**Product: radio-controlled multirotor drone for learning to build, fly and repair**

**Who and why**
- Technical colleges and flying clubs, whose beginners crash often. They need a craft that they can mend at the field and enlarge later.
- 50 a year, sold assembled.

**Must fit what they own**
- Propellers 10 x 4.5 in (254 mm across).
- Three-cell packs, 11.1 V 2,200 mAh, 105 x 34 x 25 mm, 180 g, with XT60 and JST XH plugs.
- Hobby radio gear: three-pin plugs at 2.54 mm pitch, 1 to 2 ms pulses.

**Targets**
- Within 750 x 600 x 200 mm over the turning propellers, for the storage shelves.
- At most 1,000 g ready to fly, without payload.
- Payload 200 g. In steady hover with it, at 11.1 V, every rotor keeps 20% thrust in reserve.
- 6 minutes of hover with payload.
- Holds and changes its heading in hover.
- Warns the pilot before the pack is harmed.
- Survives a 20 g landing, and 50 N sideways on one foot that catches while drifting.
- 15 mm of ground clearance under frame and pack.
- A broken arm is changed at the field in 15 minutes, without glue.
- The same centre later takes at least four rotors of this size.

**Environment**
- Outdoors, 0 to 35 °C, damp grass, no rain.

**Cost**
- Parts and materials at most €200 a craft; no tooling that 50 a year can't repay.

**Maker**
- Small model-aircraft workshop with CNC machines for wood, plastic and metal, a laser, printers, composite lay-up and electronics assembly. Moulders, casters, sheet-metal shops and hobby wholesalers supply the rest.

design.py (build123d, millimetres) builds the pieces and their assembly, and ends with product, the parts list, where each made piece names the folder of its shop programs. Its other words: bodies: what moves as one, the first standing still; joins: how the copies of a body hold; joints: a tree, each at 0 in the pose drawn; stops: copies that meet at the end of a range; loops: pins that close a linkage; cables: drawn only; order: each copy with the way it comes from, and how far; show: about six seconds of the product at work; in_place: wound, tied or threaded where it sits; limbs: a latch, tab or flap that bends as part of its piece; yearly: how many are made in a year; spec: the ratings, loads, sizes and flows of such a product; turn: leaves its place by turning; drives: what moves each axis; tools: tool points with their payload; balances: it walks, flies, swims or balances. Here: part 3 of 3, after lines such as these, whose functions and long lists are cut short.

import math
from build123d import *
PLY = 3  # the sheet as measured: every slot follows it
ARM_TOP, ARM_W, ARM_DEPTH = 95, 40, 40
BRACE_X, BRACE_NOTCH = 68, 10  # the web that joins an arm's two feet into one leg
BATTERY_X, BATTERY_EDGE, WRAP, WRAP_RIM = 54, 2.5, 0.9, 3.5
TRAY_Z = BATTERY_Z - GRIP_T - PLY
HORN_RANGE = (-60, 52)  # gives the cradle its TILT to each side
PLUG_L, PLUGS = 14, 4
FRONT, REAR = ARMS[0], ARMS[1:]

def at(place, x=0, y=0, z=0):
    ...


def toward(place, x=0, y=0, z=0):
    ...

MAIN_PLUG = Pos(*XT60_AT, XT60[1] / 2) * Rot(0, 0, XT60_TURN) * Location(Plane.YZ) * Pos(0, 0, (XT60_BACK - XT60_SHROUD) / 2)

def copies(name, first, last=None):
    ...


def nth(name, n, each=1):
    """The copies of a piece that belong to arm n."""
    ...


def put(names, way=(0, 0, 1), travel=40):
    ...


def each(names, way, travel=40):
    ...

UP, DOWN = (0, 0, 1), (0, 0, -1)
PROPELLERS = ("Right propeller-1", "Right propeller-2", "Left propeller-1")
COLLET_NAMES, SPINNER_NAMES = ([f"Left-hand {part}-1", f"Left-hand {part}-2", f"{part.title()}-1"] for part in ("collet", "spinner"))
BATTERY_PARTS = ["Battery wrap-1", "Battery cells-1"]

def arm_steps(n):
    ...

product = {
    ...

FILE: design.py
    "order": [
        put("Bottom plate-1"), put(copies("Hub pillar", 1, 2)), put(copies("Pillar screw", 1, 2), DOWN),
        put(copies("Board spacer", 1, 4)), put("Power board-1"), put(copies("Board washer", 1, 4), DOWN), put(copies("Board screw", 1, 4), DOWN), put(copies("Board nut", 1, 4)),
        {"put": ["Lead tie-1"], "in_place": "threaded"},
        {"group": "battery bay", "steps": [put("Tray rail-1"), *each(["Battery tray-1", "Tray stop-1"], (0, 1, 0)), put("Tray rail-2", (0, 1, 0)), put("Battery grip-1")]},
        put("@battery bay", DOWN), put("Top plate-1"), put(copies("Pillar screw", 3, 4)),
        *arm_steps(0), *arm_steps(1), *arm_steps(2),
        {"group": "flight board", "steps": [put("Flight board-1"), put(copies("Servo header", 1, 2))]},
        {"group": "flight controller", "steps": [put("Case base-1"), put("@flight board"), put("Case lid-1"), put(copies("Case screw", 1, 4)), put("Switch flap-1")]},
        put(copies("Case damper", 1, 4)), put("@flight controller"),
        put("Receiver grip-1", DOWN), put(["Receiver case-1", "Receiver board-1"], DOWN),
        *each(nth("Servo plug", 0, PLUGS), (0, 1, 0), 15), *each(nth("Servo plug", 1, PLUGS), (0, -1, 0), 15), *each(nth("Servo plug", 2, PLUGS), UP, 15),
        put("Alarm tape-1", DOWN), put("Battery alarm-1", DOWN),
        put(BATTERY_PARTS, (1, 0, 0), 110), {"put": copies("Battery strap", 1, 2), "in_place": "threaded"}, put("Balance plug-1", (-1, 0, 0), 10),
        put(COLLET_NAMES), put(copies("Prop driver", 1, 3)), put(copies("Bore ring", 1, 3)), put(list(PROPELLERS)), put(SPINNER_NAMES),
        put("Supply plug-1"), put("Battery plug-1", toward(MAIN_PLUG, z=-1), 15), put(["Red sleeve-1", *copies("Black sleeve", 1, 3)]),
    ],
    "show": [
        {"move": {"front rotor": -360, "far rotor": -360, "near rotor": 360}, "seconds": 1.2},
        {"move": {"front rotor": -1440, "far rotor": -1440, "near rotor": 1440, "yaw servo": HORN_RANGE[1]}, "seconds": 1.5, "steady": True},
        {"move": {"front rotor": -2880, "far rotor": -2880, "near rotor": 2880, "yaw servo": HORN_RANGE[0]}, "seconds": 2, "steady": True},
        {"move": {"front rotor": -3960, "far rotor": -3960, "near rotor": 3960, "yaw servo": 0}, "seconds": 1.5, "steady": True},
    ],
    "spec": {"grams": 745, "volts": 11.1,
             "loads": [{"on": "Battery tray-1", "newtons": 36, "way": DOWN, "at": [BATTERY_X, 0, TRAY_Z + PLY]},  # the pack in a landing of 20 g
                       {"on": "Leg brace-2", "newtons": 50, "way": toward(REAR[0], y=1), "at": at(REAR[0], BRACE_X + PLY / 2, 0, -ARM_TOP)}]},  # a leg that digs in while drifting
}
